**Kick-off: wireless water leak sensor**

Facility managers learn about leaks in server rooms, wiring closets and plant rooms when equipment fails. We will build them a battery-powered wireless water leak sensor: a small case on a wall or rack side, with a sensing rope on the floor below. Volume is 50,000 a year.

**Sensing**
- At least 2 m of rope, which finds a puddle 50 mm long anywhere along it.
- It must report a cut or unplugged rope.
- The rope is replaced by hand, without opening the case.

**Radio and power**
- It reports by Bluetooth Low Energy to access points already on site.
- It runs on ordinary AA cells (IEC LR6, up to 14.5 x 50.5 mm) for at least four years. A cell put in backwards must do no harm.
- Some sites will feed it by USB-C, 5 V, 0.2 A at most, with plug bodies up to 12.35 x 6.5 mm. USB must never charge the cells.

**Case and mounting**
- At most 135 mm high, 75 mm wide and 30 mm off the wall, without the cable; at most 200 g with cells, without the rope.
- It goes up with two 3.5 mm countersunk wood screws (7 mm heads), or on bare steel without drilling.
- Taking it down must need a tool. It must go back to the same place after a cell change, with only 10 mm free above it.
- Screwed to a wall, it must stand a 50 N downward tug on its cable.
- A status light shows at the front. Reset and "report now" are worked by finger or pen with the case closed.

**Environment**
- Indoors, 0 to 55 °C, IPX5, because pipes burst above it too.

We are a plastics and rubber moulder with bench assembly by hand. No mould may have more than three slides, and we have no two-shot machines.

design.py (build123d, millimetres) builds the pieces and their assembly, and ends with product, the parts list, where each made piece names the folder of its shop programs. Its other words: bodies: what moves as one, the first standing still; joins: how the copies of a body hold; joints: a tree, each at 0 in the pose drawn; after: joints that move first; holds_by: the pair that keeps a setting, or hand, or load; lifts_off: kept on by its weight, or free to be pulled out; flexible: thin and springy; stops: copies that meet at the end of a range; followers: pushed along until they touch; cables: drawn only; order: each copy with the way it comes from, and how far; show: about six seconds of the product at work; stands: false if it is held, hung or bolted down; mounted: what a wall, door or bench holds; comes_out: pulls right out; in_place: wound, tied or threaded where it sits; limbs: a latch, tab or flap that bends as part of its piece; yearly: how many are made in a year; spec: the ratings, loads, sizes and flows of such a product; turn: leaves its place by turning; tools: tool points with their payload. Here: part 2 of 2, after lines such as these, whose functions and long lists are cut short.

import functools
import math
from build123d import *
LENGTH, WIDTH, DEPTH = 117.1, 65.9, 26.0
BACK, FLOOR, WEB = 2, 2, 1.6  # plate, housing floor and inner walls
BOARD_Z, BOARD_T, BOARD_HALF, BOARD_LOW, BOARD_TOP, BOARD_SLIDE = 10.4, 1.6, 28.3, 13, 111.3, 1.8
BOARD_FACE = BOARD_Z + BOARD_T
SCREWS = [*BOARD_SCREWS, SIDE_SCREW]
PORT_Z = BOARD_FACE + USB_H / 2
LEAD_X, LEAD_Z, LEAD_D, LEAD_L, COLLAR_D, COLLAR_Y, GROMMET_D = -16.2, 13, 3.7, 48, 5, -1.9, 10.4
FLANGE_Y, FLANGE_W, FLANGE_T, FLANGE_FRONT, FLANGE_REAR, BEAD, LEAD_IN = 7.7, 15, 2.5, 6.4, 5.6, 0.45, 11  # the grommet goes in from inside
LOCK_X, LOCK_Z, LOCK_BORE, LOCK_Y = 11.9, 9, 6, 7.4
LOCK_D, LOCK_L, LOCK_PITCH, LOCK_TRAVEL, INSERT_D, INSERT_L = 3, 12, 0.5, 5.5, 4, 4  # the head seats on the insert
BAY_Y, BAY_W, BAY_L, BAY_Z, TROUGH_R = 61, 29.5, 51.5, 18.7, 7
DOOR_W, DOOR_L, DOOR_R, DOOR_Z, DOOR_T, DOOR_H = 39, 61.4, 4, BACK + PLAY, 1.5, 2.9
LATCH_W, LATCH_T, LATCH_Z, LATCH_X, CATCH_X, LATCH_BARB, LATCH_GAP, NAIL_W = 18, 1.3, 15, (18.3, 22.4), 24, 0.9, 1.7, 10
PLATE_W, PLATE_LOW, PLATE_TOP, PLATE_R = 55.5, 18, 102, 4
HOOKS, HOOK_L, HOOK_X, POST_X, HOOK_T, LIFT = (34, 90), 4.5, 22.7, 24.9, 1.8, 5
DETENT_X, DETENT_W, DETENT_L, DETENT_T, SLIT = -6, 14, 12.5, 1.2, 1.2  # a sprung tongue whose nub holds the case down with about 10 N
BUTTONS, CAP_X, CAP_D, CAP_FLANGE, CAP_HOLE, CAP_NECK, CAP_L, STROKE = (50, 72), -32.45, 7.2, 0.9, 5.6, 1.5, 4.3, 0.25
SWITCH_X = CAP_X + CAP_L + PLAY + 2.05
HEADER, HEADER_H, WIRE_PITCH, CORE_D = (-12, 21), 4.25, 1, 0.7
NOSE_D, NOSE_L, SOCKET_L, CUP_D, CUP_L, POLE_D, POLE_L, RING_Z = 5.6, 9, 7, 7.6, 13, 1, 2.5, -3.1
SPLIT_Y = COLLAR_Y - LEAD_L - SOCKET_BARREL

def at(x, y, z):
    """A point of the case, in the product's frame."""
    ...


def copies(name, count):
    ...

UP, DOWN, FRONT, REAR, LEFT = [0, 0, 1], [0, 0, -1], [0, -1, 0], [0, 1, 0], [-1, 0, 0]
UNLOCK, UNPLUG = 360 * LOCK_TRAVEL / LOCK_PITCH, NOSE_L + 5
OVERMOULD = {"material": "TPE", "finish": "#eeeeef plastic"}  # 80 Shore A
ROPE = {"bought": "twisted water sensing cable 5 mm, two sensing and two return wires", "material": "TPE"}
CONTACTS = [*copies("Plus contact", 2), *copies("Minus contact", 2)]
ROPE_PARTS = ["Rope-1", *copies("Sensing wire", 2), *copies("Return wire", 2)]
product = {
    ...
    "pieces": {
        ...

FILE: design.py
        "Tape pad": {"bought": "acrylic foam tape 0.6 thick, die-cut 31 x 13, with film", "material": "foam", "finish": "#f2f2f2 rubber"},
        "Insert": {"bought": "INSERT M3x4"},
        "Lock screw": {"bought": "captive screw M3x12, hexalobular, with clip groove", "material": "stainless steel 304", "finish": "stainless steel",
                       "threads": [{"male": True, "d": LOCK_D, "pitch": LOCK_PITCH, "from": [0, 0, 0], "to": [0, 0, -LOCK_L]}]},
        "Clip": {"bought": "DIN6799 1.9"},
        "Lead": {"bought": "four-core cable 3.7 mm, 28 AWG", **OVERMOULD},

        "Socket insert": {"bought": "4-pole keyed round socket insert for overmoulding, 30 V 1 A", "material": "PA6", "finish": "white plastic"},
        "Plug insert": {"bought": "4-pole keyed round plug insert for overmoulding, 30 V 1 A", "material": "PA6", "finish": "white plastic"},
        "O-ring": {"bought": "ORING 4x1"},
        "Rope": {**ROPE, "finish": "#f2f2f2 plastic"},
        "Sensing wire": {**ROPE, "finish": "black plastic"},
        "Return wire": {**ROPE, "material": "copper", "finish": "copper"},
    },
    "bodies": {
        "plate": ["Backplate-1", "Magnet-1", *copies("Tape pad", 2)],
        "sensor": [*(f"{name}-1" for name in ("Housing", "Cover", "Gasket", "Light pipe", "Board", "LED", "USB socket", "Socket seal", "Lead header", "Lead plug", "Battery door", "Liner", "Ribbon", "Insert", "Grommet", "Lead", "Socket insert", "Socket barrel", "O-ring")),
                   *CONTACTS, *copies("Switch", 2), *copies("Button cap", 2), *copies("Cell", 2), *copies("Case screw", len(SCREWS)), *copies("Sealing washer", len(SCREWS))],
        "lock": ["Lock screw-1", "Clip-1"],
        "rope": ["Plug insert-1", "Plug barrel-1", "End cap-1", *ROPE_PARTS],
        "reset": ["Switch plunger-1"],
        "report": ["Switch plunger-2"],
    },
    "joins": [
        ["Light pipe-1", "Cover-1", "glue"], ["Magnet-1", "Backplate-1", "glue"], *([pad, "Backplate-1", "glue"] for pad in copies("Tape pad", 2)), ["Liner-1", "Battery door-1", "glue"], ["Ribbon-1", "Housing-1", "glue"],
        ["Insert-1", "Housing-1", "press"],  # knurled, and pressed in hot so that the plastic fills the knurl
        ["Socket seal-1", "USB socket-1", "press"], ["Gasket-1", "Cover-1", "press"], ["Grommet-1", "Housing-1", "press"],
        ["Lead plug-1", "Lead header-1", "press"],  # the pair's own friction lock
        ["Battery door-1", "Housing-1", "snap"], *([cap, "Housing-1", "snap"] for cap in copies("Button cap", 2)),
        *([part, "Board-1", "solder"] for part in (*CONTACTS, "LED-1", "USB socket-1", "Lead header-1", *copies("Switch", 2))),
        ["Grommet-1", "Lead-1", "overmould"], ["Socket barrel-1", "Lead-1", "overmould"], ["Socket barrel-1", "Socket insert-1", "overmould"],
        ["Plug barrel-1", "Plug insert-1", "overmould"], ["Plug barrel-1", "Rope-1", "overmould"], ["End cap-1", "Rope-1", "overmould"],
        *([loop, wire, "solder"] for loop, wire in zip(copies("Return wire", 2), copies("Sensing wire", 2))),
        ["Lead-1", "Socket insert-1", "solder"], ["Rope-1", "Plug insert-1", "solder"],  # four cores each, to the four poles
    ],
    "joints": [
        # At the top of its lift the body comes forward off the hooks
        {"name": "lift", "type": "slide", "on": "plate", "moves": "sensor", "at": at(0, BAY_Y, BACK), "axis": UP, "range": [0, LIFT], "lifts_off": True, "after": {"unlock": UNLOCK}},
        {"name": "unlock", "type": "screw", "on": "sensor", "moves": "lock", "at": at(LOCK_X, LOCK_Y, LOCK_Z), "axis": DOWN, "pitch": LOCK_PITCH, "range": [0, UNLOCK]},
        {"name": "unplug", "type": "slide", "on": "sensor", "moves": "rope", "at": at(LEAD_X, SPLIT_Y, LEAD_Z), "axis": DOWN, "range": [0, UNPLUG], "comes_out": True, "holds_by": ["Plug barrel-1", "Socket insert-1"]},
        # A finger pushes each plunger through its cap, whose membrane gives about 0.8
        *({"name": name, "type": "slide", "on": "sensor", "moves": name, "at": at(SWITCH_X, y, PORT_Z), "axis": [1, 0, 0], "range": [0, STROKE]} for name, y in zip(("reset", "report"), BUTTONS)),
    ],
    "stops": [{"joint": "lift", "at": 0, "between": ["Housing-1", "Backplate-1"]}, {"joint": "unlock", "at": UNLOCK, "between": ["Clip-1", "Insert-1"]}],
    "limbs": [{"name": "latch", "of": "Battery door-1", "box": [[LATCH_X[1] - LATCH_T - 0.3, BAY_Y - LATCH_W, DOOR_Z - 1], [CATCH_X + 2, BAY_Y + LATCH_W, LATCH_Z - 2]],
               "at": at(LATCH_X[1] - LATCH_T / 2, BAY_Y, LATCH_Z - 2), "axis": UP, "range": [0, 8]},
              {"name": "detent", "of": "Backplate-1", "box": [[DETENT_X - (DETENT_W + SLIT) / 2, PLATE_LOW - 1, 0], [DETENT_X + (DETENT_W + SLIT) / 2, PLATE_LOW + DETENT_L - SLIT / 2, 2 * BACK]],
               "at": at(DETENT_X, PLATE_LOW + DETENT_L - SLIT / 2, BACK - DETENT_T / 2), "axis": [1, 0, 0], "range": [0, 3.8]}],
    "followers": [{"joint": "detent", "between": ["detent", "Housing-1"], "toward": -1}],
    "cables": [{"d": CORE_D, "finish": f"{colour} plastic", "through": [
        *(["sensor", at(LEAD_X + (n - 1.5) * CORE_D, y, LEAD_Z), UP] for y in (FLANGE_Y, LEAD_IN)),
        ["sensor", at(HEADER[0] + (n - 1.5) * WIRE_PITCH, HEADER[1] - 3, BOARD_FACE + HEADER_H + 3.5), UP],
        ["sensor", at(HEADER[0] + (n - 1.5) * WIRE_PITCH, HEADER[1], BOARD_FACE + HEADER_H + 1.8), REAR]]} for n, colour in enumerate(("red", "yellow", "green", "black"))],

    "order": [  # grommet, barrels and end cap are moulded in place, not slid on
        {"put": ["Housing-1"]},
        {"put": ["Insert-1"], "from": DOWN, "travel": 15},
        # The finished lead is threaded out from inside, socket first; its two ends are listed one by one
        {"group": "socket", "steps": [{"put": ["Socket insert-1"]}, {"put": ["Socket barrel-1"], "from": UP, "travel": 15}, {"put": ["O-ring-1"], "from": DOWN, "travel": 10}]},
        {"put": ["@socket"], "path": [[0, 0, FLANGE_Y + NOSE_L + 1 - SPLIT_Y], [0, -25, 0]]},
        {"put": ["Grommet-1"], "path": [[0, 0, 6], [0, -2.7, 0], [0, 0, 4], [0, -20, 0]]},
        {"put": ["Lead-1"], "in_place": "threaded"},
        {"group": "board", "steps": [{"put": ["Board-1"]}, {"put": ["LED-1", "USB socket-1", "Lead header-1", *copies("Switch", 2), *copies("Switch plunger", 2), *copies("Plus contact", 2)], "from": FRONT, "travel": 15},
                                     {"put": copies("Minus contact", 2), "from": REAR, "travel": 12}, {"put": ["Socket seal-1"], "from": DOWN, "travel": 6}]},
        {"put": ["@board"], "path": [[0, 0, BOARD_SLIDE], [0, -25, 0]]},
        {"put": ["Lead plug-1"], "from": FRONT, "travel": 25},
        {"put": copies("Button cap", 2), "from": LEFT, "travel": 10},
        {"group": "cover", "steps": [{"put": ["Cover-1"]}, {"put": ["Light pipe-1", "Gasket-1"], "from": REAR, "travel": 15}]},
        {"put": ["@cover"], "from": FRONT, "travel": 25},
        {"put": copies("Sealing washer", len(SCREWS)), "from": REAR, "travel": 12},
        {"put": copies("Case screw", len(SCREWS)), "from": REAR, "travel": 20},
        {"put": ["Ribbon-1"], "from": REAR, "travel": 22},
        {"put": copies("Cell", 2), "from": REAR, "travel": 22},
        {"group": "door", "steps": [{"put": ["Battery door-1"]}, {"put": ["Liner-1"], "from": FRONT, "travel": 15}]},
        {"put": ["@door"], "turn": {"at": at(-DOOR_W / 2, BAY_Y, DOOR_Z), "axis": UP, "angle": 20}, "path": [[2.5, 0.9, 0], [0, 15, 0]]},
        {"group": "plate", "steps": [{"put": ["Backplate-1"]}, {"put": ["Magnet-1"], "from": FRONT, "travel": 15}, {"put": copies("Tape pad", 2), "from": REAR, "travel": 12}]},
        {"put": ["@plate"], "path": [[0, 0, -LIFT], [0, 15, 0]]},
        {"put": ["Lock screw-1"], "from": DOWN, "travel": 20},
        {"put": ["Clip-1"], "from": REAR, "travel": 12},
        {"group": "rope", "steps": [{"put": ["Plug insert-1"]}, {"put": ROPE_PARTS, "from": DOWN, "travel": 10}, {"put": ["Plug barrel-1"], "from": UP, "travel": 25}, {"put": ["End cap-1"], "from": DOWN, "travel": 12}]},
        {"put": ["@rope"], "from": DOWN, "travel": UNPLUG},
    ],
    "show": [{"move": {"unplug": UNPLUG}, "seconds": 1}, {"move": {"unplug": 0}, "seconds": 1}, {"move": {"report": STROKE}, "seconds": 0.3}, {"move": {"report": 0}, "seconds": 0.3},
             {"light": True, "seconds": 1.5}, {"light": False, "seconds": 0.5}, {"light": True, "seconds": 1.5}],
    "stands": False,
    "mounted": ["Backplate-1"],
    "spec": {"volts": 5, "watts": 1, "ip": 45, "celsius": [0, 55], "ambient": 55, "grams": 150, "size": [WIDTH, DEPTH, None],  # rated IPX5; mass without the rest of the rope
             "mates": [["USB socket-1", "USB Type-C receptacle"], ["Housing-1", "IEC 60086 LR6 bay"]],
             "loads": [{"on": "Grommet-1", "newtons": 50, "way": DOWN}],  # on a plate that is screwed to the wall
             "swap": {"pull": FRONT, "grip": "Housing-1", "release": "lift", "tools": True, "undo": ["Lock screw-1"]}},
}
